Subject: robot cars for our school hire sets

We hire class sets of robots to schools. They go out in crates, a different class uses them each week, and they come back scratched. We want a small two-wheel robot car for the BBC micro:bit, 3,000 a year, delivered without micro:bit and cells.

The schools' micro:bits plug in by their edge connector (40 contacts, 1.27 mm pitch), with the display in view. Power is three AAA cells, 4.5 V, changed without tools. We also need two free Grove ports for our plug-in modules.

The car must follow a black line 20 mm wide, measure distance out to 2 m, obey an infrared handset, play tones and light the floor. It should reach 0.5 m/s, turn on the spot, and rear up under its own motors to run upright, which is what the children ask for first.

Our crate cells allow 120 mm long, 100 mm wide and 80 mm high. Keep it under 170 g without micro:bit and cells.

Children lean on it: 50 N on the middle of the top. It runs into steps at full speed, which we put at 40 N on whatever rolls at the front, and it lands from rearing with 20 N on the tail. They also hold the wheels while the motors run, and nothing may burn out. Use is indoors, on tables and classroom floors.

Our technician repairs cars with a screwdriver and a small spanner. A cracked body or wheel piece should cost us that piece and a few minutes.

We are aiming at 28 euros a car ex works, with tooling written off over two years.

We assume you have what any firm in this trade has: a workshop that mills, turns, prints and cuts sheet, and suppliers for castings, stampings, mouldings, circuit boards, springs, rubber and catalogue parts.

**Design reasoning**

## What the hire trade asks of a palm-sized car

With cells (35 g) and micro:bit (9 g), a car of about 157 g runs at some 201 g, or 2.0 N. That is little beside the abuse: 50 N on top, 40 N on the front roller, 20 N on the tail. These three loads size the structure. Rearing sets the layout, because everything behind and below the axle must stay inside the tyres' circle.

## Arranging it round the axle

| Choice | Taken | Alternative | Why it loses |
|---|---|---|---|
| Chassis | the circuit board itself | a 3 mm polycarbonate floor under the board | adds about 22 g (100 × 60 × 3), with only 13 to spare |
| Body | flat plates, slotted together | one moulded shell | a large mould to write off, and one crack scraps the shell |
| Motors | two 12 × 10 gearmotors in line with the axle | right-angle plastic gearmotors, about 70 long | reach some 59 ahead of the axle, into the micro:bit socket |
| Wheels | three discs and an O-ring | common 65 × 26 robot wheels | two of them outside a 66 mm body make 118, over the 100 limit |
| Cells | above the motors | under the board | leaves 6.4 over the floor, and fills the room that the Grove ports and their plugs need |

The side plates stand 60 apart. The micro:bit leans back at 45° in its socket, in the open space between bonnet and top plate, so its display shows.

## Speed, and lifting the nose

The tyre is 53 across. A 75:1 gearmotor turns at about 215 rpm on 4.5 V: 3.58 rev/s × π × 53 = 0.6 m/s.

Motors, wheels and cells sit at the axle, so I estimate the balance point only 18 mm ahead of it. Lifting the nose takes 2.0 N × 18 = 36 N mm. Two stalled motors give 2 × 50 = 100. A 30:1 gearbox would be faster but leave about 40, too near the need. At 150:1 the car would do 0.3 m/s and miss the speed target.

Each shaft runs in the gearbox's plain bush. If all 50 N goes to the wheels, each takes 25 N, 6.8 mm outside the bush: 170 N mm on a 3 mm shaft, or 64 MPa, and about 70 where its flat begins. The moulded hub takes the stall torque on the shaft's flat, over 7.1 mm of length, with about 17 MPa at the flat's edge.

## Standing on its tail

An 11 mm ball sits 22.6 behind the axle and 47.5 above the floor. The car rolls back 86° before it lands on the ball. The side plates then clear the floor by 2.9 mm, and the board's tail stays 2.7 mm inside the tyres' circle.

The tail post sees 20 N × 24 = 480 N mm where its leg meets the foot. The cored section there carries about 17 MPa, which ABS bears. The post tips about a toe only 3.2 mm ahead of its screws, so each screw pulls 84 N. Hence through-screws with nuts.

## The front roller and the step

A swivelling 11 mm wheel lets the car turn on the spot without scrubbing. The knock of 40 N acts 11.3 mm below the kingpin's collar: 452 N mm, or 170 MPa in a 3 mm steel pin. At 2.5 mm it would be 295 MPa, about where soft steel yields. The pin is staked into a steel plate that two screws hold under the board.

The line sensors hang 12.4 mm above the floor and ahead of the roller, so a taller step would hit them first, and a wall would first meet the transducers. The side plates therefore run forward to noses that stand 4.8 ahead of the transducers and 11.2 above the floor. A hexagon bar between the noses guards the sensors, 2 mm ahead of them. With 40 N on its middle it sees 40 × 60 / 4 = 600 N mm over 15 mm³, or 40 MPa, less than half of what soft aluminium bears. The side plates pass the push to the ends of the board's tongues, at about 7 MPa. In brass the bar would weigh 10 g instead of 3, out at the nose that the motors have to lift.

## A hand on the roof

The top plate spans 63 between the middles of the side plates. Behind its notch 23.5 mm of width remains: 50 × 63 / 4 = 788 N mm over 35 mm³ gives 22 MPa, where polycarbonate yields at about 60. The load passes through the side plates to the board's tongues. From there back to the motors the board carries 50 × 32.5 = 1,625 N mm, or 64 MPa, which is easy for FR4.

## Ten polycarbonate pieces and six small moulds

| Pieces | Material | Process | What it asks of the shape |
|---|---|---|---|
| Side plates, top plate, bonnet, six wheel discs | polycarbonate, 3 mm | milled from sheet | all flat, one thickness; inside corners for a 1.5 mm cutter |
| Carrier and ranger boards | FR4, 1.6 mm | etched, populated, reflowed | carrier tongues fit the side plates |
| Standoff | brass C360 | sawn from hexagon, ends turned and tapped | uniform section |
| Guard bar | aluminium 1050-H14 | as the standoff | the standoff's shape |
| Hubs | PA6 | moulded | gate on a recessed flat |
| Motor brackets, tail post, tail ring | ABS | moulded | draft, cored bosses and leg |
| Caster fork and wheel | acetal | moulded | draft; pins form the bores |
| Caster base | steel DC01, zinc | laser, drilled, tapped | flat |
| Kingpin | steel C10C, zinc | turned | soft enough to stake |

The price aim decides this split. At 3,000 cars the big shapes need no tooling, and moulds go only to small pieces that a flat sheet can't replace. Acrylic could be cut by laser, but it can crack if the car falls off a table, and its broken edges can cut a child. Polycarbonate is far tougher. It chars and yellows under the laser, so it is milled, which costs more machine time. The cutter leaves inside corners round, so it runs a little past those that a square tab or tongue must fill.

## Bought in

Gearmotors, O-rings, cell holder, ultrasonic transducers, sockets, switch, tail ball, axle rivets and fasteners are catalogue parts. The machine screws carry a nylon locking patch, since liquid lockers can crack polycarbonate.

## Sensing, held wheels and leads

Two line sensors sit 12.4 mm apart, so a 20 mm line covers both until the car drifts. The ranger is a plug-in board. Each motor has its own resettable 0.2 A fuse: rated torque takes 0.17 A, a held wheel about 0.44 A, which opens it.

Cell and motor plugs are of different series, so neither fits the other's socket. The cell leads are 100 mm long and lie in a loop, so the holder lifts out still plugged in. No lead crosses a moving joint.

## Putting it together, and back together

1. Solder sockets, switch and sensors to the carrier. Lay the motors on it and screw the brackets down over them from below.
2. Screw on both casters.
3. Fit the bonnet and one side plate, then the top plate, standoff, guard bar and second side plate. Four screws close the body.
4. Build each wheel round its hub with two screws and nuts, and push it on the shaft.
5. Plug in the cell holder, pass it over the standoff and press it on its hook-and-loop pads. Plug in the ranger.

A wheel pulls off by hand, at an estimated 35 N. A side plate then needs two screws.

## Against the brief

| Target | Verdict |
|---|---|
| 120 × 100 × 80 mm | met: 114 × 91 × 72 over the side plates' noses, tail ball and screw heads |
| Under 170 g | to be weighed: specified at 157 g, my piece-by-piece estimate, which leaves out the leads and the smallest electronics |
| micro:bit, AAA cells, two Grove ports | met: 40 ways at 1.27 mm, three AAA bays, two free sockets under the board |
| Turn on the spot | met: opposed wheels and a free caster |
| Infrared, tones, floor lights | receiver and buzzer provided; the four floor lights are in the circuit but not in the model yet; all to be tested |
| 0.5 m/s | 0.6 calculated; to be tested |
| Rearing | 2.8 times the torque needed; tyre grip to be tested, as 36 / 26.5 = 1.4 N under 2.0 N needs a friction of 0.7; if they slip, softer tyres. Running upright isn't shown: the balance point must lie some 1.3 mm or more above the axle |
| 50, 40 and 20 N | stresses above are within the materials; to be tested |
| 20 mm line | to be tested |
| 2 m ranging | to be tested |
| Held wheel | fused; to be tested |
| Cells without tools | met, but the micro:bit must come out first |
| Repair by the piece | met for body plates and wheels as to pieces and tools, with the few minutes still to be timed; missed for the carrier board, where a crack means a new board and a full rebuild; the tail ball is welded in, so that caster is changed whole. A floor to shield the board would bring the car to 157 + 22 = 179 g, so a question to you: is that rebuild acceptable? |
| 28 euros | not costed; untooled flat parts, the board as chassis and catalogue parts serve it, while milled polycarbonate and the guard work against it |

Weak spots:

- The line sensors hang 12.4 mm above the floor, which is high for reflective sensors. If they miss the line, they must hang lower, and the guard with them.
- The guard stands low. A chair rung at the height of the transducers still meets them first. This stays open: the side plates would have to reach ahead of them at that height too.
- A hard push on the roof acts 2.3 mm behind the axle, so it also tips the nose up, from about 36 / 2.3 = 16 N. To cure that, the top plate must move forward until the push acts ahead of the axle.

Still to do:

1. Price the whole car, the milled sheet pieces first. This holds up release.
2. Get your answer on the carrier board. This holds up release too, as a no changes the chassis; the model that follows has no floor under the board.
3. Before release, work out the balance point's height and place the floor lights, then weigh and test a first car.

design.py (build123d, millimetres) builds the pieces and their assembly, and ends with product, the parts list, where each made piece names the folder of its shop programs. Its other words: bodies: what moves as one, the first standing still; joins: how the copies of a body hold; joints: a tree, each at 0 in the pose drawn; holds_by: the pair that keeps a setting, or hand, or load; stops: copies that meet at the end of a range; couples: gears, screws, belts and cables; rolls: how it runs on the floor; cables: drawn only; order: each copy with the way it comes from, and how far; show: about six seconds of the product at work; set: formed after fitting; slack: loose by nature, but captive; along: threaded on before the wire is fixed; yearly: how many are made in a year; spec: the ratings, loads, sizes and flows of such a product; drives: what moves each axis; unit: two parts of one bought reducer or screw. Part 1 of 2:

FILE: design.py
"""A two-wheel robot car for the micro:bit, as sold (no controller, no cells). The nose points to -y."""
from math import acos, atan2, cos, degrees, hypot, radians, sin, tan

from build123d import *


# ---- Main sizes
SHEET = 3                       # polycarbonate of body and wheels
GAP = 60                        # between the side plates
PLAY = 0.3                      # of a cut tab in its slot
RUNNING = 0.25                  # play of the mouldings
INNER = (GAP - PLAY) / 2        # half width of what lies between the side plates
OUTER = GAP / 2 + SHEET
M3_HOLE, TAPPING_HOLE = 3.2, 2.7
CUTTER_D, CUTTER_IN = 1.5, 0.5  # the cutter's centre stops this far from a corner that a square edge must fill
MILLED_R = 1.2                  # of the other inside corners
DRAFT, ROOT_R = 1, 0.4           # of the mouldings
RIM_D, TYRE_CORD = 46, 3.5
TYRE_BORE = 44                  # free: 4.5% of stretch grips the rim with five times the stall torque
AXLE_Z = RIM_D / 2 + TYRE_CORD
PCB = 1.6
DECK = 20.5                     # top of the carrier board
BELLY = DECK - PCB

# ---- Body plates: (y, z)
SIDE_TOP = [(16.3, 46), (18, 47.3), (22, 43.5), (25, 45.3), (25, 66.5), (24, 72), (16, 72), (7, 65), (-30, 56), (-66.5, 31.5)]
SIDE_NOSE = [(-83.8, 19.5), (-85.5, 17.5), (-85.5, 13), (-83.7, 11.2), (-79.3, 11.2)]     # ahead of the transducers; it carries the guard
SIDE_FOOT_Z, SIDE_TOE_Y, SIDE_HEEL_Y = 16, -73, -26.5
ARCH_FRONT, ARCH_CROWN = [(-25.7, 22.3), (-23.7, 24)], (0, 51)
TONGUE_FRONT, TONGUE_REAR, HOOK = -59.6, -30.2, 3
STANDOFF_AT, STANDOFF_AF, STANDOFF_THREAD = (-28.5, 36.5), 5, 7
STANDOFF_DRILL, STANDOFF_DEPTH = 2.5, 9.5
SPARE_HOLE_AT = (17.5, 54.5)
GUARD_AT = (-81.5, 15.2)        # it reaches just below the line sensors
TOP_AT, TOP_SLOPE, TOP_SLOT = (2.3, 57.4), 7, 11
TOP_FRONT, TOP_REAR, TOP_NOTCH_W, TOP_NOTCH_END = -14.5, 20.3, 18, -3.2    # along the plate, from its tabs
BONNET_AT, BONNET_SLOPE, BONNET_SLOT = (-58, 32.6), 30, 10
BONNET_EDGE = [(20, -21.5), (INNER, -9.4), (INNER, 9.8), (24.3, 9.8), (20, 4.9)]
BONNET_MOUTH_W = 16.2           # takes in the line sensors' solder joints
RANGER_SLOT_W, RANGER_SLOT = 35, (-13.6, -9)
HEADER_BAY_W, HEADER_BAY_END, SLIT_W, SLIT_END = 13.4, -5.8, 3, 2

# ---- Wheels
WHEEL_X = OUTER + 1             # inner face
WHEEL_ANGLE = {1: -44, -1: 183}     # of the screws' line: left, right
DISC_D, WHEEL_SCREW_R, WHEEL_SCREW_L = 47.6, 12.7, 12
WINDOW_R, WINDOW_APEX, WINDOW_EDGES, WINDOW_ROUNDS = 21.1, (2.4, -2.5), (38, 83), (2.9, 4.5, 2)
RIM_SLOT = dict(inner=17.6, outer=21, middle=4, span=27, corner=1.3)
MIDDLE_SLOT = dict(inner=12.7, outer=17.8, middle=56, span=38, corner=2.2)
FAN_APEX, FAN_EDGE, FAN_R = 5.5, 37, 19.5
HUB_WAIST_R, HUB_END_R = 7.8, 3.8
HUB_BOSS_D, HUB_BOSS_L = 7, 5   # it ends 0.3 clear of the gearbox's bush
HUB_GATE_Y = HUB_WAIST_R - 0.5  # a flat behind a spoke keeps the gate's vestige off the middle disc
HUB_PLAY, HUB_RIB_L = 0.05, 2.5     # the bore slides on the shaft; its short ribs hold with about 35 N
CRUSH_RIB_D, CRUSH = 0.5, 0.1       # a crush rib, and how far it is flattened

# ---- N20 gearmotor: 12 x 10 section, 3 mm D-shaft; it stands on its narrow side
MOTOR_X, MOTOR_H, MOTOR_W = 31, 12, 10
GEARBOX_L, CAN_L, END_CAP_L, RATIO = 9, 13.5, 1.5, 75
GEAR_PLATES = [(-9, 0.8), (-4.6, 0.6), (-0.8, 0.8)]     # from, thickness
SHAFT_D, SHAFT_FLAT, SHAFT_L, ROTOR_SHAFT_D = 3, 2.5, 10, 1
SHAFT_ROUND = 1.9               # from the gearbox's face to the end of the flat
HUB_SHOULDER = WHEEL_X + SHEET - MOTOR_X - SHAFT_ROUND      # from the hub's flange; it stops on the end of the flat
LAYSHAFT_AT, TERMINAL_AT, TERMINAL_L = 3.1, 3.6, 1.6
MOTOR_BACK = GEARBOX_L + CAN_L + END_CAP_L
BRACKET_X, BRACKET_L, BRACKET_WALL = 23.2, 12.6, 1.5
BRACKET_H, TABLE_HALF = MOTOR_H + BRACKET_WALL, 15.5    # its table reaches under all three cells
BRACKET_SCREW_Y, BOSS_D, BOSS_PILOT, PILOT_L, BOSS_CORE = 11, 4.6, 1.75, 6, 2.6
ROOF_CRUSH, CAN_CRUSH, CLAMP_RIB_D, CAN_RIB_X = 0.15, 0.05, 1.4, 18.5    # the screws draw the ribs on to the motor
PAD_X, PAD_L, PAD_W, PAD_CORNER = 21.7, 9, 30, 1
HOOK_T, LOOP_T = 0.6, 0.8       # the halves of a low-profile hook-and-loop pad, mated

# ---- Holder for three AAA cells (IEC LR03, 10.5 x 44.5)
HOLDER_Y, HOLDER_Z = -2.5, DECK + BRACKET_H + HOOK_T + LOOP_T
HOLDER_WAY = (5.2, 29, 30)      # it is loaded outside the car: up off its pads, forward over the standoff, and out
HOLDER_L, HOLDER_H, HOLDER_END, HOLDER_WALL = 53, 12.5, 1.6, 1.3
CELL_PITCH, BAY_D = 12, 10.8
HOLDER_W = 2 * CELL_PITCH + BAY_D + 2 * HOLDER_WALL
CELL_Z = HOLDER_WALL + BAY_D / 2
FINGER_NOTCH_W, FINGER_NOTCH_Z, LIP_END, LIP_Z = 19, 4.7, 22, 9.2    # the largest cell springs a lip by 0.2
DIVIDER_Z, GUSSET_FROM, GUSSET_Z = 5.5, 13, 9
EYELET_D, EYELET_HEAD_D, PLUS_CONTACT_D, STRAP_T = 2, 4.4, 5, 0.3
SPRING_L, SPRING_WIRE = 9.5, 0.6

# ---- Front caster
BALL_D, SWIVEL_Y, TRAIL = 11, -59, 6
CASTER_SCREW_AT = (15, -64)
BASE_T, BASE_R, BASE_ARM = 1.5, 4.5, 6      # steel plate
COLLAR_D, COLLAR_H, COLLAR_GAP = 5, 0.6, 0.3    # the kingpin's collar stays clear of the fork
KINGPIN_D, KINGPIN_TIP_D = 3, 2     # the fork bears on the step between the two
KINGPIN_PLAY, KINGPIN_ROOT_R = 0.2, 0.4
STAKE_D, STAKE_PLAY, STAKE_SUNK = 4.2, 0.1, 0.1     # the kingpin's head, set in the plate's countersink
SWIVEL_L, SWIVEL_FLOOR, SWIVEL_BOSS_D = 5.5, 1.3, 6.4   # the fork's bearing
CLIP_GROOVE_D, CLIP_D, CLIP_T, CLIP_GROOVE_W, CLIP_LAND = 1.5, 4, 0.4, 0.45, 0.7    # DIN 6799
FORK_TOP = BELLY - BASE_T - COLLAR_H - COLLAR_GAP
THRUST_Z = FORK_TOP - SWIVEL_L + SWIVEL_FLOOR
CLIP_Z = FORK_TOP - SWIVEL_L - RUNNING - CLIP_GROOVE_W
FORK_HALF, CHEEK_T, CROWN_T, CROWN_HALF, EYE_R = 8.9, 1.9, 2, 4.5, 3.3
ROLLER_HALF, ROLLER_HUB_D = 6.9, 5
RIVET_D, RIVET_L, RIVET_HEAD_D, RIVET_HEAD_H = 3, 8, 5.5, 3.6
RIVET_GRIP, BARBS, BARB_PITCH, BARB_ROOT_D = 0.09, 4, 1.2, 2
ROLLER_WEB = 2                  # the rivets stop on it, with their heads 0.3 clear of the fork

# ---- Tail caster
TAIL_BALL_AT, TAIL_FRONT, TAIL_DEPTH = (22.6, 47.5), 18.3, 6.2
CUP_D, CUP_SPIGOT_D, CUP_SPIGOT_L, RING_T, BALL_PLAY = 15.5, 13.2, 1, 1.5, 0.15
SPIGOT_PLAY, DIRECTOR_W, DIRECTOR_H, WELD_GAP = 0.1, 0.5, 0.4, 0.1      # the ring's energy director melts into the gap
TAIL_FOOT_HALF, TAIL_LEG_HALF, TAIL_WALL, TAIL_SCREW_X = 14.6, (7.5, 5.5), 1.5, 11.2
TAIL_FOOT_T = 3                 # bears a knock of 20 N on the ball
TAIL_TOE, TAIL_SCREW_Y = 15.3, 18.5

# ---- Carrier board: (x, y)
BOARD_NOSE, BOARD_NOSE_HALF, BOARD_SHOULDER = -77.2, 19.3, -66
BOARD_TAIL, BOARD_TAIL_CHAMFER = 22.5, 2    # the board and all under it stay 2.7 inside the tyres' circle, for rearing
PITCH, PH_PITCH, PIN_HOLE, HEADER_HOLE, LEAD = 2.54, 2, 0.8, 1, 0.5
CONTACT_GRIP = 0.04              # of a socket's contact on its pin
SENSOR_AT, SENSOR_SIZE, SENSOR_PINS = (6.2, -73.8), (4.9, 6.4, 6.5), (2.2, 2.6)
RECEIVER_Y = -70.4
BUZZER_AT, BUZZER_W, BUZZER_H, BUZZER_CORNER, BUZZER_TABS = (-9, -25), 8.5, 3, 1.6, [(-3.4, -3.4), (3.4, -3.4)]
# Cells: JST PH, two ways. Motors: JST ZH, three ways with the middle one empty, so that no plug fits the other's socket
PH = dict(size=(5.9, 4.5, 6), floor=1.5, top=7.8, ways=2, pitch=PH_PITCH)
ZH = dict(size=(6, 3.5, 4.5), floor=1.2, top=6.2, ways=3, pitch=1.5)
BATTERY_SOCKET_AT, MOTOR_SOCKET_AT, SOCKET_WALL = (0, -14), (13, -14.5), 0.5
EDGE_WAYS, EDGE_PITCH, EDGE_SLOT, EDGE_TILT = 40, 1.27, (52, 1.8, 7), 45    # micro:bit edge connector
EDGE_MOUTH, EDGE_W, EDGE_FRONT, EDGE_TAIL = (-47.5, 7), 56.6, -57, 2.2
GROVE_SIZE = (10, 7, 5)         # Grove: four ways at 2.0
GROVE_TAB, EDGE_TAB = (5.1, 1.8), (27.9, -48)   # solder tabs that take the plugs' force
GROVE_AT = (12, 3)              # under the axle, mouths forward: a plug rises as the car rears
SWITCH_Y, SWITCH_SIZE, SWITCH_THROW = 13.5, (8.6, 4.4, 4.4), 2      # under the tail
SWITCH_LEGS, SWITCH_LEG_HOLE = 8.2, 1.5     # SK12D07: two frame legs in line with its three pins

# ---- Ranger: (x, z)
RANGER_BACK = -66.8
RANGER_HALF, RANGER_TOP, RANGER_LOW, RANGER_CORNER = 24.5, 55.3, 31.7, 3
LUG_EDGE, LUG_GAP, LUG_GAP_TOP, LUG_HOLE_AT, LUG_HOLE_D = [(16.7, RANGER_LOW), (12, 23.5)], 5.8, 29.6, (9.7, 28), 2.2
CAN_AT, CAN_D, CAN_H, CAN_MOUTH, CAN_PINS = (11.2, 43.5), 16, 12.3, 12.6, 10
HEADER_Y, SOCKET_H, HEADER_PIN = RANGER_BACK + PITCH / 2, 8.5, 0.64
HEADER_PAD_Z, RANGER_GROVE_Z = 35, 33.4


def row(count, pitch):
    return [(i - (count - 1) / 2) * pitch for i in range(count)]


def both(x, y):
    return [(x, y), (-x, y)]


def tab_roots(front, rear):
    """Where the cutter clears the corners beside a tab on each side edge."""
    return both(INNER + CUTTER_IN, front - CUTTER_IN) + both(INNER + CUTTER_IN, rear + CUTTER_IN)


def toward(point, length, angle):
    return point[0] + length * cos(radians(angle)), point[1] + length * sin(radians(angle))


def near(shapes, point):
    return shapes.sort_by_distance((*point, 0))[0]


def tangent_point(point, centre, radius, side):
    """Where a line from the point touches the circle."""
    dx, dy = point[0] - centre[0], point[1] - centre[1]
    return toward(centre, radius, degrees(atan2(dy, dx) + side * acos(radius / hypot(dx, dy))))


UP = (Align.CENTER, Align.CENTER, Align.MIN)
DOWN = (Align.CENTER, Align.CENTER, Align.MAX)
CASTER_SCREWS = both(*CASTER_SCREW_AT)
TAIL_SCREWS = both(TAIL_SCREW_X, TAIL_SCREW_Y)
BRACKET_SCREWS = [(s * BRACKET_X, y) for s in (1, -1) for y in (-BRACKET_SCREW_Y, BRACKET_SCREW_Y)]
SENSOR_LEADS = [(x, y) for y in row(2, SENSOR_PINS[1]) for x in row(2, SENSOR_PINS[0])]
BOARD_HALF = [(BOARD_NOSE_HALF, BOARD_NOSE), (INNER, BOARD_SHOULDER), (INNER, TONGUE_FRONT), (OUTER, TONGUE_FRONT), (OUTER, TONGUE_REAR),
              (INNER, TONGUE_REAR), (INNER, BOARD_TAIL - BOARD_TAIL_CHAMFER), (INNER - BOARD_TAIL_CHAMFER, BOARD_TAIL)]


def symmetric(half):
    return half + [(-x, y) for x, y in reversed(half)]


# ======== Body

def make_side_plate():
    low, high = BELLY - PLAY / 2, DECK + PLAY / 2
    front, rear = TONGUE_FRONT - PLAY / 2, TONGUE_REAR + PLAY / 2
    lower_edge = [(SIDE_TOE_Y, SIDE_FOOT_Z), (front, SIDE_FOOT_Z), (front + HOOK, low - 0.8), (front + HOOK, low), (front, low), (front, high),
                  (rear, high), (rear, low), (rear - HOOK, low), (rear - HOOK, low - 0.8), (rear + 0.5, SIDE_FOOT_Z), (SIDE_HEEL_Y, SIDE_FOOT_Z)]
    with BuildPart() as plate:
        with BuildSketch() as outline:
            with BuildLine():
                Polyline(*SIDE_TOP, *SIDE_NOSE, *lower_edge, *ARCH_FRONT)
                ThreePointArc(ARCH_FRONT[-1], ARCH_CROWN, SIDE_TOP[0])
            make_face()
            fillet([near(outline.vertices(), p) for p in (SIDE_TOP[1], SIDE_TOP[7], lower_edge[0], ARCH_FRONT[0])], MILLED_R)
            for at, slope, length in ((TOP_AT, TOP_SLOPE, TOP_SLOT), (BONNET_AT, BONNET_SLOPE, BONNET_SLOT)):
                with Locations(Pos(*at) * Rot(0, 0, slope)):
                    Rectangle(length, SHEET + PLAY, mode=Mode.SUBTRACT)
                    with GridLocations(length - 2 * CUTTER_IN, SHEET + PLAY - 2 * CUTTER_IN, 2, 2):
                        Circle(CUTTER_D / 2, mode=Mode.SUBTRACT)
            # At the tongue the cutter runs up and down past the corners, so that the end walls stay flat
            reach = CUTTER_D / 2 - 0.05
            with Locations(*[(y, z) for y in (front + reach, rear - reach) for z in (low, high)]):
                Circle(CUTTER_D / 2, mode=Mode.SUBTRACT)
            with Locations(STANDOFF_AT, SPARE_HOLE_AT, GUARD_AT):
                Circle(M3_HOLE / 2, mode=Mode.SUBTRACT)
        extrude(amount=SHEET, dir=(0, 0, 1))
    return plate.part


def make_top_plate():
    with BuildPart() as plate:
        with BuildSketch() as outline:
            with Locations((0, TOP_FRONT)):
                Rectangle(2 * INNER, TOP_REAR - TOP_FRONT, align=(Align.CENTER, Align.MIN))
                Rectangle(TOP_NOTCH_W, TOP_NOTCH_END - TOP_FRONT, align=(Align.CENTER, Align.MIN), mode=Mode.SUBTRACT)
            fillet([v for v in outline.vertices() if abs(v.X) < TOP_NOTCH_W], 1.2)
            with Locations(*both(GAP / 2, 0)):
                Rectangle(2 * SHEET, TOP_SLOT - PLAY)
            with Locations(*tab_roots((PLAY - TOP_SLOT) / 2, (TOP_SLOT - PLAY) / 2)):
                Circle(CUTTER_D / 2, mode=Mode.SUBTRACT)
        extrude(amount=SHEET)
    return plate.part


def make_bonnet():
    tip, notch = BONNET_EDGE[0][1], BONNET_EDGE[-1][1]
    with BuildPart() as plate:
        with BuildSketch() as outline:
            Polygon(*symmetric(BONNET_EDGE), align=None)
            with Locations(*both(GAP / 2, 0)):
                Rectangle(2 * SHEET, BONNET_SLOT - PLAY)
            with Locations(*tab_roots((PLAY - BONNET_SLOT) / 2, (BONNET_SLOT - PLAY) / 2)):
                Circle(CUTTER_D / 2, mode=Mode.SUBTRACT)
            # Openings for the infrared receiver, the ranger's lugs and its header; the slit marks the middle
            for width, start, end in ((BONNET_MOUTH_W, tip, RANGER_SLOT[0]), (RANGER_SLOT_W, *RANGER_SLOT),
                                      (HEADER_BAY_W, RANGER_SLOT[1], HEADER_BAY_END), (SLIT_W, SLIT_END, notch)):
                with Locations((0, (start + end) / 2)):
                    Rectangle(width, end - start, mode=Mode.SUBTRACT)
            corners = both(HEADER_BAY_W / 2, HEADER_BAY_END) + both(SLIT_W / 2, notch) + both(SLIT_W / 2, SLIT_END) + both(*BONNET_EDGE[-1])
            corners += both(RANGER_SLOT_W / 2, RANGER_SLOT[0]) + both(RANGER_SLOT_W / 2, RANGER_SLOT[1])
            fillet([near(outline.vertices(), p) for p in corners], MILLED_R)
        extrude(amount=SHEET)
    return plate.part


def make_standoff():
    """M3 x 60 female-female, along z."""
    core, point = STANDOFF_DRILL / 2, STANDOFF_DRILL / 2 / tan(radians(59))
    with BuildPart() as bar:
        with BuildSketch():
            RegularPolygon(STANDOFF_AF / 2, 6, major_radius=False)
        extrude(amount=GAP / 2, both=True)
        for end in (Plane.XZ, Plane.XZ.rotated((180, 0, 0))):
            with BuildSketch(end):
                with Locations((0, GAP / 2)):
                    Polygon((0, 0), (0, -STANDOFF_DEPTH - point), (core, -STANDOFF_DEPTH), (core, -STANDOFF_THREAD), (1.5, -STANDOFF_THREAD),
                            (1.5, -0.1), (1.6, 0), align=None)
                    Polygon((STANDOFF_AF / 2, 0), (STANDOFF_AF / 2 + 0.5, -0.5), (STANDOFF_AF / 2 + 0.5, 0), align=None)
            revolve(axis=Axis.Z, mode=Mode.SUBTRACT)
    return bar.part


def make_guard():
    """The same bar in aluminium, between the side plates' noses."""
    return make_standoff()


# ======== Wheels: x runs through the two screws, z outward

def curved_slot(inner, outer, middle, span, corner):
    with BuildSketch() as slot:
        Circle(outer)
        Circle(inner, mode=Mode.SUBTRACT)
        Polygon((0, 0), *[toward((0, 0), 2 * outer, middle + a) for a in (-span / 2, span / 2)], align=None, mode=Mode.INTERSECT)
        fillet(slot.vertices(), corner)
    return slot.sketch


def sector_window(apex, edges, radius, rounds):
    """Two straight edges from an apex out to an arc about the axle."""
    ends = [toward(apex, 3 * radius, a) for a in edges]
    with BuildSketch() as window:
        Polygon(apex, *ends, align=None)
        Circle(radius, mode=Mode.INTERSECT)
        corners = [tuple(near(window.vertices(), p))[:2] for p in (apex, *ends)]
        for corner, r in zip(corners, rounds):
            fillet(near(window.vertices(), corner), r)
    return window.sketch


def diamond(grow=0):
    """The hub's outline."""
    waist, end = HUB_WAIST_R + grow, HUB_END_R + grow
    angle = degrees(acos((waist - end) / WHEEL_SCREW_R))
    a, b = toward((0, 0), waist, angle), toward((WHEEL_SCREW_R, 0), end, angle)
    with BuildSketch() as outline:
        with BuildLine():
            for s in (1, -1):
                ThreePointArc((a[0], s * a[1]), (0, s * waist), (-a[0], s * a[1]))
                ThreePointArc((s * b[0], b[1]), (s * (WHEEL_SCREW_R + end), 0), (s * b[0], -b[1]))
                for t in (1, -1):
                    Line((s * a[0], t * a[1]), (s * b[0], t * b[1]))
        make_face()
    return outline.sketch


def make_outer_disc():
    window, slot = sector_window(WINDOW_APEX, WINDOW_EDGES, WINDOW_R, WINDOW_ROUNDS), curved_slot(**RIM_SLOT)
    with BuildPart() as disc:
        with BuildSketch():
            Circle(DISC_D / 2)
            with PolarLocations(0, 4):
                add(window, mode=Mode.SUBTRACT)
                add(slot, mode=Mode.SUBTRACT)
            with Locations((0, 0), *both(WHEEL_SCREW_R, 0)):
                Circle(M3_HOLE / 2, mode=Mode.SUBTRACT)
        extrude(amount=SHEET)
    return disc.part


def make_middle_disc():
    slot, seat = curved_slot(**MIDDLE_SLOT), diamond(PLAY / 2)
    with BuildPart() as disc:
        with BuildSketch():
            Circle(RIM_D / 2)
            add(seat, mode=Mode.SUBTRACT)
            for turn in (0, 180 - 2 * MIDDLE_SLOT["middle"]):
                with PolarLocations(0, 2, start_angle=turn):
                    add(slot, mode=Mode.SUBTRACT)
        extrude(amount=SHEET)
    return disc.part


def make_inner_disc():
    fan = sector_window((0, FAN_APEX), (FAN_EDGE, 180 - FAN_EDGE), FAN_R, (4, 1.5, 1.5))
    with BuildPart() as disc:
        with BuildSketch():
            Circle(DISC_D / 2)
            with PolarLocations(0, 2):
                add(fan, mode=Mode.SUBTRACT)
            Circle((HUB_BOSS_D + PLAY) / 2, mode=Mode.SUBTRACT)
            with Locations(*both(WHEEL_SCREW_R, 0)):
                Circle(M3_HOLE / 2, mode=Mode.SUBTRACT)
        extrude(amount=SHEET)
    return disc.part


def d_section(play=0):
    """The motor shaft's section, flat toward +y."""
    with BuildSketch() as section:
        Circle((SHAFT_D + play) / 2)
        with Locations((0, SHAFT_FLAT - SHAFT_D / 2)):
            Rectangle(SHAFT_D, SHAFT_D, align=(Align.CENTER, Align.MIN), mode=Mode.SUBTRACT)
    return section.sketch


def make_hub():
    """The flat drives, and its shoulder keeps the wheel off the side plate.
    Two crush ribs face it and press the shaft on to it, even if the bore comes out 0.1 wide."""
    outline, bore, back = diamond(), d_section(HUB_PLAY), CRUSH_RIB_D / 2 - CRUSH
    with BuildPart() as hub:
        extrude(outline, amount=SHEET, dir=(0, 0, 1))
        split(bisect_by=Plane.ZX.offset(HUB_GATE_Y), keep=Keep.BOTTOM)
        with BuildSketch():
            Circle(HUB_BOSS_D / 2)
        extrude(amount=-HUB_BOSS_L, taper=DRAFT)
        extrude(bore, amount=SHEET + HUB_BOSS_L, both=True, mode=Mode.SUBTRACT)
        with Locations((0, 0, -HUB_BOSS_L)):
            Cone(SHAFT_D / 2 + 0.3, SHAFT_D / 2 - 0.7, 1, align=UP, mode=Mode.SUBTRACT)
            Cylinder((SHAFT_D + HUB_PLAY) / 2, HUB_BOSS_L - HUB_SHOULDER, align=UP, mode=Mode.SUBTRACT)
        with Locations((0, 0, SHEET - HUB_RIB_L)):
            with Locations(*both(*toward((0, 0), SHAFT_D / 2 + back, -40))):
                Cylinder(CRUSH_RIB_D / 2, HUB_RIB_L, align=UP)
                Cone(CRUSH, CRUSH_RIB_D / 2, CRUSH_RIB_D, align=DOWN)
        with Locations(*both(WHEEL_SCREW_R, 0)):
            Hole(M3_HOLE / 2)
    return hub.part


def make_tyre():
    """As it sits, stretched on the rim."""
    with BuildPart() as ring:
        Torus((RIM_D + TYRE_CORD) / 2, TYRE_CORD / 2)
    return ring.part


# ======== Gearmotor: the shaft points along +z from the gearbox's face

def flatted(less=0):
    with BuildSketch() as section:
        Circle(MOTOR_H / 2 - less)
        Rectangle(MOTOR_H, MOTOR_W - 2 * less, mode=Mode.INTERSECT)
    return section.sketch


def make_motor_can():
    outside, inside = flatted(), flatted(0.5)
    with BuildPart() as can:
        extrude(Plane.XY.offset(-GEARBOX_L) * outside, amount=-CAN_L)
        extrude(Plane.XY.offset(-GEARBOX_L - 0.8) * inside, amount=-CAN_L, mode=Mode.SUBTRACT)
        with BuildSketch(Plane.XY.offset(-GEARBOX_L - 1.5)):    # two magnets
            Circle(MOTOR_H / 2 - 0.4)
            Circle(4.1, mode=Mode.SUBTRACT)
            Rectangle(MOTOR_H, 6.6, mode=Mode.INTERSECT)
        extrude(amount=-8.5)
        Hole(ROTOR_SHAFT_D / 2 + 0.02, depth=MOTOR_BACK)
    return can.part


def make_motor_end_cap():
    outside = flatted()
    with BuildPart() as cap:
        extrude(Plane.XY.offset(-MOTOR_BACK) * outside, amount=END_CAP_L)
        with Locations((0, 0, -MOTOR_BACK)):
            Cylinder(2.4, 1, align=DOWN)
            Cylinder(ROTOR_SHAFT_D / 2 + 0.02, END_CAP_L, align=UP, mode=Mode.SUBTRACT)
            with Locations(*both(TERMINAL_AT, 0)):
                Box(0.3, 1.5, END_CAP_L, align=UP, mode=Mode.SUBTRACT)
    return cap.part


def make_motor_terminal():
    """Solder tag, with the brush that reaches to the commutator."""
    with BuildPart() as tag:
        with Locations((TERMINAL_AT, 0, -MOTOR_BACK - TERMINAL_L)):
            Box(0.3, 1.5, TERMINAL_L + END_CAP_L + 1.2, align=UP)
        with Locations((TERMINAL_AT, 0, -MOTOR_BACK + END_CAP_L + 0.9)):
            Box(TERMINAL_AT - 1.22, 0.6, 0.3, align=(Align.MAX, Align.CENTER, Align.MIN))
    return tag.part


def make_motor_rotor():
    """Three-pole armature with commutator and pinion."""
    with BuildPart() as rotor:
        with BuildSketch(Plane.XY.offset(-GEARBOX_L - 2)):
            Circle(3.9)
            with PolarLocations(3.2, 3):
                Rectangle(2.4, 1, mode=Mode.SUBTRACT)
        extrude(amount=-8)
        for start, length, d in ((0.2 - MOTOR_BACK, MOTOR_BACK - 5.4, ROTOR_SHAFT_D), (END_CAP_L + 0.3 - MOTOR_BACK, 3.2, 2.4), (-8, 1.2, 1.8)):
            with Locations((0, 0, start)):
                Cylinder(d / 2, length, align=UP)
    return rotor.part


def make_gearbox():
    with BuildPart() as frame:
        for start, thickness in GEAR_PLATES:
            with BuildSketch(Plane.XY.offset(start)):
                RectangleRounded(MOTOR_H, MOTOR_W, 0.6)
            extrude(amount=thickness)
        with Locations((4.7, 3.1), (-4.7, -3.1)):
            Cylinder(0.9, GEARBOX_L, align=DOWN)
        Cylinder(2, 0.7, align=UP)      # output bush
        Hole(SHAFT_D / 2 + 0.02, depth=2)
        Hole(1.02, depth=GEARBOX_L)
        with Locations(*both(LAYSHAFT_AT, 0)):
            Hole(0.5, depth=GEARBOX_L)
    return frame.part


def gear_cluster(steps):
    """A pin with its compound gears, drawn as plain discs: (from, width, diameter)."""
    with BuildPart() as cluster:
        Cylinder(0.5, GEARBOX_L, align=DOWN)
        for start, width, d in steps:
            with Locations((0, 0, start)):
                Cylinder(d / 2, width, align=UP)
    return cluster.part


def make_first_gears():
    return gear_cluster([(-7.9, 0.8, 4.3), (-7.1, 1.6, 1.7), (-3.8, 0.7, 4)])


def make_last_gears():
    return gear_cluster([(-6.5, 0.8, 5), (-3.8, 0.7, 4), (-3.1, 2, 1.6)])


def make_output_shaft():
    section = d_section()
    with BuildPart() as shaft:
        Cylinder(SHAFT_D / 2, SHAFT_L, align=UP)
        chamfer(shaft.edges().sort_by(Axis.Z)[-1], 0.3)
        extrude(section, amount=SHAFT_L, mode=Mode.INTERSECT)
        for start, length, d in ((-0.9, 0.9 + SHAFT_ROUND, SHAFT_D), (-2.7, 1.8, 4.5), (-4.6, 2, 2)):
            with Locations((0, 0, start)):
                Cylinder(d / 2, length, align=UP)
    return shaft.part


BRACKET_BOSSES = [(0, y) for y in row(2, 2 * BRACKET_SCREW_Y)]


def make_motor_bracket():
    """A table on two walls and two screw bosses. Crush ribs on walls and roof clamp the motor; a key between two gearbox plates holds it endwise."""
    first, second = GEAR_PLATES[0], GEAR_PLATES[1]
    start, end = (MOTOR_X - BRACKET_X + z for z in (sum(first), second[0]))
    inside, roof = (MOTOR_W + RUNNING) / 2, MOTOR_H + RUNNING / 2
    under = Plane.XY.offset(roof)
    ribs = [(CAN_RIB_X - BRACKET_X, CAN_CRUSH), (start - first[1] / 2, CRUSH), (end + second[1] / 2, CRUSH)]
    with BuildPart() as bracket:
        with BuildSketch(under):
            RectangleRounded(BRACKET_L, 2 * TABLE_HALF, 1.5)
        extrude(amount=BRACKET_H - roof)
        for s in (1, -1):
            with BuildSketch(under):
                with Locations((0, s * (inside + BRACKET_WALL / 2))):
                    Rectangle(BRACKET_L, BRACKET_WALL)
                with Locations(((start + end) / 2, s * inside)):
                    Rectangle(end - start - RUNNING, 1.6)
                with Locations((0, s * (inside + BRACKET_SCREW_Y) / 2)):
                    Rectangle(1.2, BRACKET_SCREW_Y - inside - 1)
                with Locations((0, s * BRACKET_SCREW_Y)):
                    Circle(BOSS_D / 2)
            extrude(amount=-roof, taper=DRAFT / 2)
        roots = bracket.edges().filter_by_position(Axis.Z, roof - 0.01, roof + 0.01)
        fillet([e for e in roots if abs(e.center().X) < BRACKET_L / 2 - 1 and inside + 1 < abs(e.center().Y) < TABLE_HALF - 1], ROOT_R)
        with Locations(*[(x, s * (MOTOR_W / 2 - crush + CLAMP_RIB_D / 2), roof) for x, crush in ribs for s in (1, -1)]):
            Cylinder(CLAMP_RIB_D / 2, roof - 2, align=DOWN)
            with Locations((0, 0, 2 - roof)):
                Cone(CLAMP_RIB_D / 5, CLAMP_RIB_D / 2, 1.5, align=DOWN)
        with BuildSketch(Plane.YZ.offset(start - first[1])):
            with Locations(*both(MOTOR_W / 4, MOTOR_H - ROOF_CRUSH + CLAMP_RIB_D / 2)):
                Circle(CLAMP_RIB_D / 2)
        extrude(amount=BRACKET_L / 2 - start + first[1])
        with Locations(*BRACKET_BOSSES):
            Cone(BOSS_PILOT / 2 + 0.03, BOSS_PILOT / 2 - 0.03, PILOT_L, align=UP, mode=Mode.SUBTRACT)
            with Locations((0, 0, PILOT_L)):
                Cone(BOSS_CORE / 2 - 0.1, BOSS_CORE / 2, BRACKET_H - PILOT_L, align=UP, mode=Mode.SUBTRACT)
        chamfer(bracket.edges().group_by(Axis.Z)[0].filter_by(GeomType.CIRCLE).filter_by(lambda e: e.radius < BOSS_PILOT), 0.3)
    return bracket.part


def fastener_tape(thickness):
    with BuildPart() as pad:    # hooks and loops are not drawn
        with BuildSketch():
            RectangleRounded(PAD_L, PAD_W, PAD_CORNER)
        extrude(amount=thickness)
    return pad.part


def make_adhesive_pad():
    """The hook half, on the motor bracket."""
    return fastener_tape(HOOK_T)


def make_holder_pad():
    """The loop half, under the cell holder."""
    return fastener_tape(LOOP_T)


# ======== Cell holder: the cells lie along x

def make_cell_holder():
    inside, bays = HOLDER_L / 2 - HOLDER_END, row(3, CELL_PITCH)
    with BuildPart() as holder:
        with BuildSketch(Plane.YZ) as trough:
            Rectangle(HOLDER_W, CELL_Z, align=(Align.CENTER, Align.MIN))
            fillet(trough.vertices().group_by(Axis.Y)[0], 2)
            with Locations((0, CELL_Z)):
                SlotOverall(HOLDER_W, BAY_D + 2 * HOLDER_WALL)
            Rectangle(HOLDER_W, LIP_Z, align=(Align.CENTER, Align.MIN), mode=Mode.INTERSECT)
            with Locations(*[(y, CELL_Z) for y in bays]):
                Circle(BAY_D / 2, mode=Mode.SUBTRACT)
            with Locations((0, DIVIDER_Z)):
                Rectangle(2 * CELL_PITCH, HOLDER_H, align=(Align.CENTER, Align.MIN), mode=Mode.SUBTRACT)
        extrude(amount=inside, both=True)
        for s in (1, -1):
            with BuildSketch(Plane.XZ.offset(s * CELL_PITCH)):     # finger notch, and the slits that let the lips spring
                with Locations((0, FINGER_NOTCH_Z + HOLDER_H / 2)):
                    RectangleRounded(FINGER_NOTCH_W, HOLDER_H, 1.8)
                with Locations(*both((inside + LIP_END) / 2, CELL_Z + 0.5 + HOLDER_H / 2)):
                    Rectangle(inside - LIP_END, HOLDER_H)
            extrude(amount=s * CELL_PITCH, mode=Mode.SUBTRACT)
            with BuildSketch(Plane.YZ.offset(s * inside)) as end:
                Rectangle(HOLDER_W, HOLDER_H, align=(Align.CENTER, Align.MIN))
                fillet(end.vertices().group_by(Axis.Y)[-1], 3.5)
                fillet(end.vertices().group_by(Axis.Y)[0], 2)
                with Locations(*[(y, CELL_Z) for y in bays]):
                    Circle(EYELET_D / 2, mode=Mode.SUBTRACT)
            extrude(amount=s * HOLDER_END)
            for y in row(2, CELL_PITCH):    # gussets between the bays
                with BuildSketch(Plane.XZ.offset(y)):
                    Polygon(*[(s * GUSSET_FROM, DIVIDER_Z - 1), (s * inside, DIVIDER_Z - 1), (s * inside, GUSSET_Z), (s * GUSSET_FROM, DIVIDER_Z)][::s], align=None)
                extrude(amount=0.5, both=True)
        with Locations((0, -CELL_PITCH), (0, CELL_PITCH)):
            Hole(M3_HOLE / 2, depth=CELL_Z / 2)
    return holder.part


def make_holder_eyelet():
    """Riveted through an end wall; z points into the bay from the wall's inner face."""
    out = -HOLDER_END - STRAP_T
    with BuildPart() as eyelet:
        with BuildSketch(Plane.XZ):
            Polygon((0.6, out - 0.4), (1.5, out - 0.4), (1.8, out), (EYELET_D / 2, out), (EYELET_D / 2, STRAP_T),
                    (EYELET_HEAD_D / 2, STRAP_T), (EYELET_HEAD_D / 2, 0.7), (1.4, 1.2), (0.6, 1), align=None)
        revolve(axis=Axis.Z)
    return eyelet.part


def make_holder_spring():
    base = EYELET_HEAD_D / 2 + 1.5
    with BuildPart() as spring:
        with BuildLine() as coil:
            Helix(pitch=1.8, height=SPRING_L - SPRING_WIRE, radius=base, cone_angle=-8, center=(0, 0, SPRING_WIRE / 2))
        with BuildSketch(Plane(coil.line @ 0, z_dir=coil.line % 0)):
            Circle(SPRING_WIRE / 2)
        sweep(is_frenet=True)
        with BuildSketch():     # the eye that the eyelet holds down
            Circle(base + SPRING_WIRE)
            Circle(EYELET_D / 2, mode=Mode.SUBTRACT)
        extrude(amount=STRAP_T)
    return spring.part


def make_holder_contact():
    """The plus contact: a washer under the eyelet."""
    with BuildPart() as washer:
        Cylinder(PLUS_CONTACT_D / 2, STRAP_T, align=UP)
        Hole(EYELET_D / 2)
    return washer.part


def holder_strip(length):
    with BuildPart() as strip:
        with BuildSketch():
            SlotCenterToCenter(length, 4)
            with Locations(*both(length / 2, 0)):
                Circle(EYELET_D / 2, mode=Mode.SUBTRACT)
        extrude(amount=STRAP_T)
    return strip.part


def make_holder_strap():
    return holder_strip(CELL_PITCH)


def make_holder_tag():
    return holder_strip(4)


# ======== Front caster: z as in the car, the swivel on the z axis

BASE_EARS = [(x, y - SWIVEL_Y) for x, y in CASTER_SCREWS]
STAKE_H = (STAKE_D - KINGPIN_D - STAKE_PLAY) / 2


def make_caster_base():
    """It lies under the board, from z = 0 up; its ears are tapped M3."""
    with BuildPart() as base:
        with BuildSketch() as outline:
            for ear in BASE_EARS:
                SlotCenterPoint((ear[0] / 2, ear[1] / 2), ear, BASE_ARM)
            with Locations((0, 0), *BASE_EARS):
                Circle(BASE_R)
            fillet([v for v in outline.vertices() if BASE_R / 3 < abs(v.X) < CASTER_SCREW_AT[0] and abs(v.Y) > 0.1], 1.5)
        extrude(amount=BASE_T)
        with Locations((0, 0, BASE_T)):
            CounterSinkHole((KINGPIN_D + STAKE_PLAY) / 2, STAKE_D / 2, counter_sink_angle=90)
            with Locations(*BASE_EARS):
                Hole(1.5)
    return base.part


def kingpin(top):
    """From the tip up to the collar, then the outline 'top' in (r, z)."""
    r, tip_r, groove_r, tip, collar = KINGPIN_D / 2, KINGPIN_TIP_D / 2, CLIP_GROOVE_D / 2, CLIP_Z - CLIP_LAND, BELLY - BASE_T
    with BuildPart() as pin:
        with BuildSketch(Plane.XZ) as half:
            Polygon((0, tip), (tip_r - 0.2, tip), (tip_r, tip + 0.2), (tip_r, CLIP_Z), (groove_r, CLIP_Z), (groove_r, CLIP_Z + CLIP_GROOVE_W),
                    (tip_r, CLIP_Z + CLIP_GROOVE_W), (tip_r, THRUST_Z), (r, THRUST_Z), (r, collar - COLLAR_H), (COLLAR_D / 2, collar - COLLAR_H),
                    (COLLAR_D / 2, collar), (r, collar), *top, align=None)
            fillet(near(half.vertices(), (r, collar - COLLAR_H)), KINGPIN_ROOT_R)
        revolve(axis=Axis.Z)
    return pin.part


def make_kingpin():
    """As staked, with its head just under the plate's face."""
    head = BELLY - STAKE_SUNK
    return kingpin([(KINGPIN_D / 2, BELLY - STAKE_H - STAKE_PLAY / 2), (STAKE_D / 2 - STAKE_SUNK, head), (0, head)])


def make_swivel_clip():
    with BuildPart() as clip:
        with BuildSketch():
            Circle(CLIP_D / 2)
            Circle(CLIP_GROOVE_D / 2, mode=Mode.SUBTRACT)
            Rectangle(0.85 * CLIP_GROOVE_D, CLIP_D, align=(Align.CENTER, Align.MAX), mode=Mode.SUBTRACT)
        extrude(amount=CLIP_T)
    return clip.part


def fork_profile():
    """A cheek, in (y, z)."""
    eye, front, rear = (-TRAIL, BALL_D / 2), (-CROWN_HALF, FORK_TOP), (CROWN_HALF, FORK_TOP - CROWN_T)
    a, b = tangent_point(front, eye, EYE_R, 1), tangent_point(rear, eye, EYE_R, -1)
    with BuildSketch() as profile:
        with BuildLine():
            Polyline(b, rear, (CROWN_HALF, FORK_TOP), front, a)
            ThreePointArc(a, toward(eye, EYE_R, 240), b)
        make_face()
    return profile.sketch


def make_caster_fork():
    profile, under, lean = fork_profile(), FORK_TOP - CROWN_T, tan(radians(DRAFT))
    half = [(FORK_HALF - CHEEK_T, under), (FORK_HALF - CHEEK_T + under * lean, 0), (FORK_HALF - FORK_TOP * lean, 0), (FORK_HALF, FORK_TOP)]
    with BuildPart() as fork:
        with BuildSketch(Plane.XZ) as legs:
            Polygon(*symmetric(half), align=None)
            fillet([near(legs.vertices(), p) for p in both(*half[0])], 0.8)
        extrude(amount=2 * TRAIL, both=True)
        extrude(Plane.YZ * profile, amount=FORK_HALF, both=True, mode=Mode.INTERSECT)
        with BuildSketch(Plane.XY.offset(under)):
            Circle(SWIVEL_BOSS_D / 2)
        extrude(amount=CROWN_T - SWIVEL_L, taper=DRAFT)
        fillet(fork.edges().filter_by(GeomType.CIRCLE).sort_by_distance((SWIVEL_BOSS_D / 2, 0, under))[0], ROOT_R)
        with Locations((0, 0, FORK_TOP)):
            CounterSinkHole((KINGPIN_D + KINGPIN_PLAY) / 2, (KINGPIN_D + KINGPIN_PLAY) / 2 + 0.3, FORK_TOP - THRUST_Z, counter_sink_angle=90)
            Hole((KINGPIN_TIP_D + KINGPIN_PLAY) / 2)
        for s in (1, -1):
            with Locations(Plane((s * (FORK_HALF - (FORK_TOP - BALL_D / 2 - EYE_R) * lean), -TRAIL, BALL_D / 2), z_dir=(s, 0, 0))):
                CounterSinkHole((RIVET_D + RUNNING) / 2, (RIVET_D + RUNNING) / 2 + 0.4, CHEEK_T, counter_sink_angle=90)
    return fork.part


def make_caster_wheel():
    """Its axle is z."""
    bore = (RIVET_D - RIVET_GRIP) / 2
    with BuildPart() as wheel:
        with BuildSketch(Plane.XZ):
            Circle(BALL_D / 2)
            Polygon(*symmetric([(ROLLER_HUB_D / 2, -ROLLER_HALF), (ROLLER_HUB_D / 2 + 0.25, 0), (ROLLER_HUB_D / 2, ROLLER_HALF)]), align=None)
            Rectangle(BALL_D, BALL_D * 2, align=(Align.MIN, Align.CENTER), mode=Mode.INTERSECT)
        revolve(axis=Axis.Z)
        for s in (1, -1):
            with Locations(Plane((0, 0, s * ROLLER_HALF), z_dir=(0, 0, s))):
                CounterSinkHole(bore, bore + 0.3, ROLLER_HALF - ROLLER_WEB / 2, counter_sink_angle=90)
    return wheel.part


def make_axle_rivet():
    """Its smooth neck turns in the fork. Its barbs are 3.5 across when free, and are drawn as the wheel's bore bends them."""
    barbs = [(r, n * BARB_PITCH + z - RIVET_L) for n in range(BARBS) for r, z in ((BARB_ROOT_D / 2, 0), (RIVET_D / 2, 0.8), (RIVET_D / 2, BARB_PITCH))]
    with BuildPart() as rivet:
        Cylinder(RIVET_HEAD_D / 2, RIVET_HEAD_H, align=UP)
        fillet(rivet.edges().sort_by(Axis.Z)[-1], 2)
        fillet(rivet.edges().sort_by(Axis.Z)[0], 0.6)
        with BuildSketch(Plane.XZ):
            Polygon((0, 0), (0, -RIVET_L), *barbs[:-1], (RIVET_D / 2, 0), align=None)
        revolve(axis=Axis.Z)
    return rivet.part


# ======== Tail caster: the ball's centre is the origin, z points to the rear, y down to the board

TAIL_FACE = TAIL_FRONT - TAIL_BALL_AT[0]
TAIL_RIM = TAIL_FACE + TAIL_DEPTH
TAIL_SOLE = TAIL_BALL_AT[1] - DECK
FOOT_TOE, FOOT_HEEL = TAIL_TOE - TAIL_BALL_AT[0], BOARD_TAIL - TAIL_BALL_AT[0]


def tail_pocket():
    """The leg is cored from the front."""
    wide, narrow = TAIL_LEG_HALF
    with BuildPart() as pocket:
        with BuildSketch(Plane.XY.offset(TAIL_FACE)) as outline:
            Polygon(*symmetric([(narrow - TAIL_WALL, 0), (wide - 0.1 - TAIL_WALL, TAIL_SOLE - TAIL_FOOT_T - 0.1)]), align=None)
            Circle(CUP_D / 2 - 0.3, mode=Mode.SUBTRACT)
            fillet(outline.vertices(), 0.8)
        extrude(amount=TAIL_DEPTH - TAIL_WALL, taper=DRAFT)
        fillet(pocket.edges().group_by(Axis.Z)[-1], ROOT_R)
    return pocket.part


def make_tail_post():
    foot, seat, pocket = TAIL_SOLE - TAIL_FOOT_T, BALL_D / 2 + BALL_PLAY, tail_pocket()
    wide, narrow = TAIL_LEG_HALF
    with BuildPart() as post:
        with BuildSketch(Plane.XY.offset(TAIL_FACE)):
            Polygon(*symmetric([(narrow, 0), (wide, foot + 0.5)]), align=None)
        extrude(amount=TAIL_DEPTH, taper=DRAFT)
        with Locations((0, 0, TAIL_FACE)):
            Cone(CUP_D / 2 + TAIL_DEPTH * tan(radians(DRAFT)), CUP_D / 2, TAIL_DEPTH, align=UP)
        with BuildSketch(Plane.YZ):     # the foot; its heel is cut back to the board's edge
            Polygon((foot, FOOT_TOE), (TAIL_SOLE, FOOT_TOE), (TAIL_SOLE, FOOT_HEEL), (foot + 0.8, TAIL_RIM), (foot, TAIL_RIM), align=None)
        extrude(amount=TAIL_FOOT_HALF, both=True)
        roots = both(wide, foot) + both(narrow + 0.4, CUP_D / 3)
        fillet([post.edges().sort_by_distance((*p, TAIL_FACE + TAIL_DEPTH / 2))[0] for p in roots], ROOT_R)
        add(pocket, mode=Mode.SUBTRACT)
        with BuildSketch(Plane.XZ):     # the ball's seat and the ring's recess
            with BuildLine():
                lip, top = toward((0, 0), seat, -42), toward((0, 0), seat, -2)
                Polyline(top, (seat + 0.04, TAIL_RIM - CUP_SPIGOT_L), (CUP_SPIGOT_D / 2, TAIL_RIM - CUP_SPIGOT_L), (CUP_SPIGOT_D / 2, TAIL_RIM),
                         (0, TAIL_RIM), (0, TAIL_FACE), (lip[0], TAIL_FACE), lip)
                ThreePointArc(lip, toward((0, 0), seat, -20), top)
            make_face()
        revolve(axis=Axis.Z, mode=Mode.SUBTRACT)
        with BuildSketch(Plane.XZ.offset(-TAIL_SOLE)):
            with Locations(*both(TAIL_SCREW_X, TAIL_SCREW_Y - TAIL_BALL_AT[0])):
                Circle(M3_HOLE / 2)
        extrude(amount=TAIL_FOOT_T, mode=Mode.SUBTRACT)
    return post.part

def make_tail_ring():
    """As moulded. Under the horn its energy director melts down until the flange stops on the cup's rim, which keeps the ball's play."""
    spigot, end = (CUP_SPIGOT_D - SPIGOT_PLAY) / 2, TAIL_RIM - CUP_SPIGOT_L + WELD_GAP
    ridge = (spigot + BALL_D / 2) / 2
    with BuildPart() as ring:
        with Locations((0, 0, TAIL_RIM)):
            Cylinder(CUP_D / 2, RING_T, align=UP)
            chamfer(ring.edges().sort_by(Axis.Z)[-1], 0.5)
            Cylinder(spigot, TAIL_RIM - end, align=DOWN)
            chamfer(ring.edges().sort_by(Axis.Z)[0], 0.2)
        Sphere(BALL_D / 2 + BALL_PLAY, mode=Mode.SUBTRACT)
        Hole(BALL_D / 2 - 0.65)
        with BuildSketch(Plane.XZ):
            Polygon((ridge - DIRECTOR_W / 2, end), (ridge, end - DIRECTOR_H), (ridge + DIRECTOR_W / 2, end), align=None)
        revolve(axis=Axis.Z)
    return ring.part


def make_tail_ball():
    with BuildPart() as ball:
        Sphere(BALL_D / 2)
    return ball.part


# ======== Boards, and the parts that are soldered on them: these stand on z = 0, their leads point down

def pins_of(series, at=(0, 0)):
    return [(at[0] + x, at[1]) for x in row(series["ways"], series["pitch"])]


def make_carrier_board():
    leads = [(sx + x, sy + y) for sx, sy in both(*SENSOR_AT) for x, y in SENSOR_LEADS]
    leads += [(x, RECEIVER_Y) for x in row(3, PITCH)] + [(x, SWITCH_Y) for x in row(3, SWITCH_THROW)]
    leads += pins_of(PH, BATTERY_SOCKET_AT) + [pin for at in both(*MOTOR_SOCKET_AT) for pin in pins_of(ZH, at)]
    with BuildPart() as board:
        with BuildSketch() as outline:
            Polygon(*symmetric(BOARD_HALF), align=None)
            fillet([near(outline.vertices(), p) for p in both(*BOARD_HALF[0])], 2)
            for d, places in ((M3_HOLE, CASTER_SCREWS + TAIL_SCREWS), (TAPPING_HOLE, BRACKET_SCREWS), (PIN_HOLE, leads),
                              (HEADER_HOLE, [(x, HEADER_Y) for x in row(4, PITCH)]), (SWITCH_LEG_HOLE, both(SWITCH_LEGS / 2, SWITCH_Y)),
                              (CUTTER_D, tab_roots(TONGUE_FRONT, TONGUE_REAR))):
                with Locations(*places):
                    Circle(d / 2, mode=Mode.SUBTRACT)
        extrude(amount=PCB)
    return board.part


def make_ranger_board():
    """Its y is the car's z; the cans stand on its top."""
    half = [(LUG_GAP, LUG_GAP_TOP), (LUG_GAP, LUG_EDGE[1][1]), *reversed(LUG_EDGE), (RANGER_HALF, RANGER_LOW), (RANGER_HALF, RANGER_TOP)]
    with BuildPart() as board:
        with BuildSketch() as outline:
            Polygon(*symmetric(half), align=None)
            for corner, r in zip(half, (0.8, 2, 2, 1.5, RANGER_CORNER, RANGER_CORNER)):
                fillet([near(outline.vertices(), p) for p in both(*corner)], r)
            with Locations(*both(*LUG_HOLE_AT)):
                Circle(LUG_HOLE_D / 2, mode=Mode.SUBTRACT)
            with Locations(*[(x, y + v) for x, y in both(*CAN_AT) for v in row(2, CAN_PINS)]):
                Circle(HEADER_HOLE / 2, mode=Mode.SUBTRACT)
        extrude(amount=PCB)
    return board.part


def make_transducer_can():
    with BuildPart() as can:
        Cylinder(CAN_D / 2, CAN_H, align=UP)
        fillet(can.edges().sort_by(Axis.Z)[-1], 0.7)
        with Locations((0, 0, 2)):
            Cylinder(CAN_D / 2 - 0.5, CAN_H - 2.5, align=UP, mode=Mode.SUBTRACT)
            Cylinder(CAN_MOUTH / 2, CAN_H, align=UP, mode=Mode.SUBTRACT)
            Cylinder(1, 4, align=UP)    # the piezo element's stem and horn
        with Locations((0, 0, 6)):
            Cone(1, 3.6, 1.6, align=UP)
        with Locations(*[(0, v) for v in row(2, CAN_PINS)]):
            Cylinder(0.4, PCB + 1, align=DOWN)
    return can.part


def make_transducer_mesh():
    """Wire gauze on a dark liner, under the can's rim."""
    r, wires = CAN_D / 2 - 0.5, row(15, 0.85)
    with BuildPart() as mesh:
        with BuildSketch(Plane.XZ):
            Polygon((1.2, 2), (r, 2), (r, CAN_H - 0.5), (0, CAN_H - 0.5), (0, CAN_H - 0.7), (r - 0.7, CAN_H - 0.7), (r - 0.7, 2.5), (1.2, 2.5), align=None)
        revolve(axis=Axis.Z)
        with Locations(*[(x, y, CAN_H - 0.6) for x in wires for y in wires if hypot(x, y) < CAN_MOUTH / 2 - 0.1]):
            Box(0.55, 0.55, 1, mode=Mode.SUBTRACT)
    return mesh.part


def make_ranger_header():
    """Angled 2.54 pin header on the ranger's back, in the car's directions; it stands on its socket."""
    pad, half = HEADER_PAD_Z - DECK - SOCKET_H, HEADER_PIN / 2
    with BuildPart() as header:
        Box(4 * PITCH, PITCH, PITCH, align=UP)
        for x in row(4, PITCH):
            with BuildSketch(Plane.YZ.offset(x)):
                Polygon((half, -6), (half, 3.9), (HEADER_PIN - PITCH / 2, 4.9), (HEADER_PIN - PITCH / 2, pad + 1), (-PITCH / 2, pad + 1),
                        (-PITCH / 2, 4.6), (-half, 3.6), (-half, -6), align=None)
            extrude(amount=half, both=True)
    return header.part


def make_ranger_socket():
    pins = [(x, 0) for x in row(4, PITCH)]
    with BuildPart() as socket:
        Box(4 * PITCH + 0.4, PITCH - 0.1, SOCKET_H, align=UP)
        with Locations(*[(x, y, SOCKET_H) for x, y in pins]):
            Box(HEADER_PIN - CONTACT_GRIP, HEADER_PIN - CONTACT_GRIP, 6.5, align=DOWN, mode=Mode.SUBTRACT)
            Cone(0.3, 0.95, 0.7, align=DOWN, mode=Mode.SUBTRACT)
        with Locations(*pins):
            Box(0.6, 0.4, PCB + 1, align=DOWN)
    return socket.part


def make_grove_socket():
    """Lies on the board, mouth toward +y."""
    w, d, h = GROVE_SIZE
    with BuildPart() as socket:
        Box(w, d, h, align=UP)
        with Locations((0, 1.5, 0.6)):
            Box(w - 1.2, d, h - 1.2, align=UP, mode=Mode.SUBTRACT)
            with Locations((0, 0, h - 1.2)):    # keyway
                Box(4, d, 0.3, align=UP, mode=Mode.SUBTRACT)
        for x in row(4, PH_PITCH):
            with Locations((x, -0.5, h / 2)):
                Box(LEAD, d - 2, LEAD)
            with Locations((x, -d / 2 - 0.6, 0)):
                Box(LEAD, 1.4, 0.3, align=UP)
        with Locations(*both(*GROVE_TAB)):
            Box(1.2, 1.6, 0.3, align=UP)
    return socket.part


def make_edge_socket():
    """Takes the micro:bit's 40 contacts at 1.27; its slot leans back. y as in the car."""
    top, bottom = toward(EDGE_MOUTH, 3.6, EDGE_TILT + 90), toward(EDGE_MOUTH, 3.6, EDGE_TILT - 90)
    shoulder = top[1] - (top[0] - EDGE_FRONT) * tan(radians(EDGE_TILT))
    mouth = Plane((0, *EDGE_MOUTH), x_dir=(1, 0, 0), z_dir=(0, *toward((0, 0), 1, EDGE_TILT)))
    width, thickness, depth = EDGE_SLOT
    with BuildPart() as socket:
        with BuildSketch(Plane.YZ):
            Polygon((EDGE_FRONT, 0), (bottom[0], 0), bottom, top, (EDGE_FRONT, shoulder), align=None)
        extrude(amount=EDGE_W / 2, both=True)
        with BuildSketch(mouth):
            Rectangle(width, thickness)
        extrude(amount=-depth, mode=Mode.SUBTRACT)
        with BuildSketch(mouth):
            Rectangle(width + 1.6, thickness + 1.6)
        extrude(amount=-0.9, taper=45, mode=Mode.SUBTRACT)
        with Locations(*[(x, EDGE_FRONT) for x in row(EDGE_WAYS, EDGE_PITCH)]):
            Box(LEAD, EDGE_TAIL, 0.25, align=(Align.CENTER, Align.MAX, Align.MIN))
        with Locations(*both(*EDGE_TAB)):
            Box(2, 3, 0.3, align=UP)
    return socket.part


def make_line_sensor():
    w, d, h = SENSOR_SIZE
    with BuildPart() as sensor:
        Box(w, d, h, align=UP)
        with Locations(*[(0, y, h) for y in row(2, d / 2)]):
            Hole(1.3, depth=2)
            with Locations((0, 0, -2)):
                Sphere(1.1)
        with Locations(*[(x, 0, 0) for x in row(2, w)]):        # latch windows
            Box(0.8, 3.2, h - 1.8, align=UP, mode=Mode.SUBTRACT)
        with Locations(*SENSOR_LEADS):
            Box(LEAD, LEAD, PCB + 1, align=DOWN)
    return sensor.part


def make_infrared_receiver():
    """Looks toward -y."""
    with BuildPart() as receiver:
        with Locations((0, -0.2, 1.5)):
            Box(5.8, 3.2, 7.2, align=UP)
        chamfer(receiver.edges().group_by(Axis.Z)[-1], 0.4)
        with Locations((0, -1.8, 5.9)):
            Sphere(2.1)
        with Locations(*[(x, 0, 1.5) for x in row(3, PITCH)]):
            Box(LEAD, LEAD, 1.5 + PCB + 1, align=DOWN)
    return receiver.part


def make_buzzer():
    with BuildPart() as buzzer:
        Box(BUZZER_W, BUZZER_W, BUZZER_H, align=UP)
        chamfer(buzzer.edges().filter_by(Axis.Z), BUZZER_CORNER)
        chamfer(buzzer.edges().group_by(Axis.Z)[-1], 0.2)
        with Locations(*BUZZER_TABS):
            Box(1.7, 1.7, 0.2, align=UP)
        with Locations((0, 0, BUZZER_H)):
            Hole(0.5, depth=1.5)
    return buzzer.part


def jst_socket(series):
    w, d, h = series["size"]
    with BuildPart() as socket:
        Box(w, d, h, align=UP)
        with Locations((0, 0, series["floor"])):
            Box(w - 2 * SOCKET_WALL, d - 2 * SOCKET_WALL, h, align=UP, mode=Mode.SUBTRACT)
            with Locations((0, -d / 2)):    # keyway
                Box(1.4, d / 2, h, align=UP, mode=Mode.SUBTRACT)
        with Locations(*[(x, y, h - 1) for x, y in pins_of(series)]):
            Box(LEAD, LEAD, h + PCB, align=DOWN)
    return socket.part


def jst_plug(series):
    (w, d, h), floor, top = series["size"], series["floor"], series["top"]
    with BuildPart() as plug:
        with Locations((0, 0, floor)):
            Box(w - 2 * SOCKET_WALL, d - 2 * SOCKET_WALL, top - floor, align=UP)
            with Locations((0, -d / 4)):    # key
                Box(1.2, d / 2, top - floor, align=UP)
            with Locations(*pins_of(series)):
                Box(LEAD - CONTACT_GRIP, LEAD - CONTACT_GRIP, h - floor, align=UP, mode=Mode.SUBTRACT)
        with Locations((0, 0, top)):
            Box(w, d - 2 * SOCKET_WALL, 0.8, align=DOWN)
    return plug.part


def make_wire_socket():
    return jst_socket(PH)


def make_wire_plug():
    return jst_plug(PH)


def make_motor_socket():
    return jst_socket(ZH)


def make_motor_plug():
    return jst_plug(ZH)


def make_switch_case():
    w, d, h = SWITCH_SIZE
    with BuildPart() as case:
        Box(w, d, h, align=UP)
        with Locations((0, 0, h / 2)):
            Box(4 + SWITCH_THROW, d - 1.2, h - 1.2, mode=Mode.SUBTRACT)
            with Locations((0, d / 2)):
                Box(2.2 + SWITCH_THROW, 2, 2.2, mode=Mode.SUBTRACT)
        with Locations(*[(x, 0) for x in row(3, SWITCH_THROW)]):
            Box(LEAD, LEAD, PCB + 1, align=DOWN)
        with Locations(*both(SWITCH_LEGS / 2, 0)):      # the frame's legs take the thumb's force
            Box(0.4, 1.2, PCB + 1, align=DOWN)
    return case.part


def make_switch_slider():
    w, d, h = SWITCH_SIZE
    with BuildPart() as slider:
        with Locations((0, 0, h / 2)):
            Box(4, d - 1.3, h - 1.3)
            Box(2, d / 2 + 4, 2, align=(Align.CENTER, Align.MIN, Align.CENTER))
    return slider.part


# ======== Fasteners

def pan_screw(d, length, head_d, head_h, tip=None):
    """Cross-recessed pan head."""
    with BuildPart() as screw:
        with BuildSketch(Plane.XZ):
            with BuildLine():
                tip_r, tip_l = tip or (0.38 * d, 0.12 * d)
                rim, crown = (head_d / 2, 0.42 * head_h), (0.28 * head_d, head_h)
                Polyline(crown, (0, head_h), (0, -length), (tip_r, -length), (d / 2, tip_l - length), (d / 2, 0), (head_d / 2, 0), rim)
                TangentArc(rim, crown, tangent=(0, 1))
            make_face()
        revolve(axis=Axis.Z)
        for plane in (Plane.XZ, Plane.YZ):
            with BuildSketch(plane):
                Polygon(*symmetric([(0.15 * d, 0.3 * head_h), (0.52 * d, head_h)]), align=None)
            extrude(amount=0.12 * d, both=True, mode=Mode.SUBTRACT)
    return screw.part


def hex_nut(d, flats, height):
    with BuildPart() as nut:
        Cylinder(flats / 2 / cos(radians(30)), height, align=UP)
        chamfer(nut.edges().filter_by(GeomType.CIRCLE), 0.07 * flats)
        with BuildSketch():
            RegularPolygon(flats / 2, 6, major_radius=False)
            Circle(d / 2, mode=Mode.SUBTRACT)
        extrude(amount=height, mode=Mode.INTERSECT)
    return nut.part


def make_screw_m3x6():
    return pan_screw(3, 6, 5.6, 2.4)
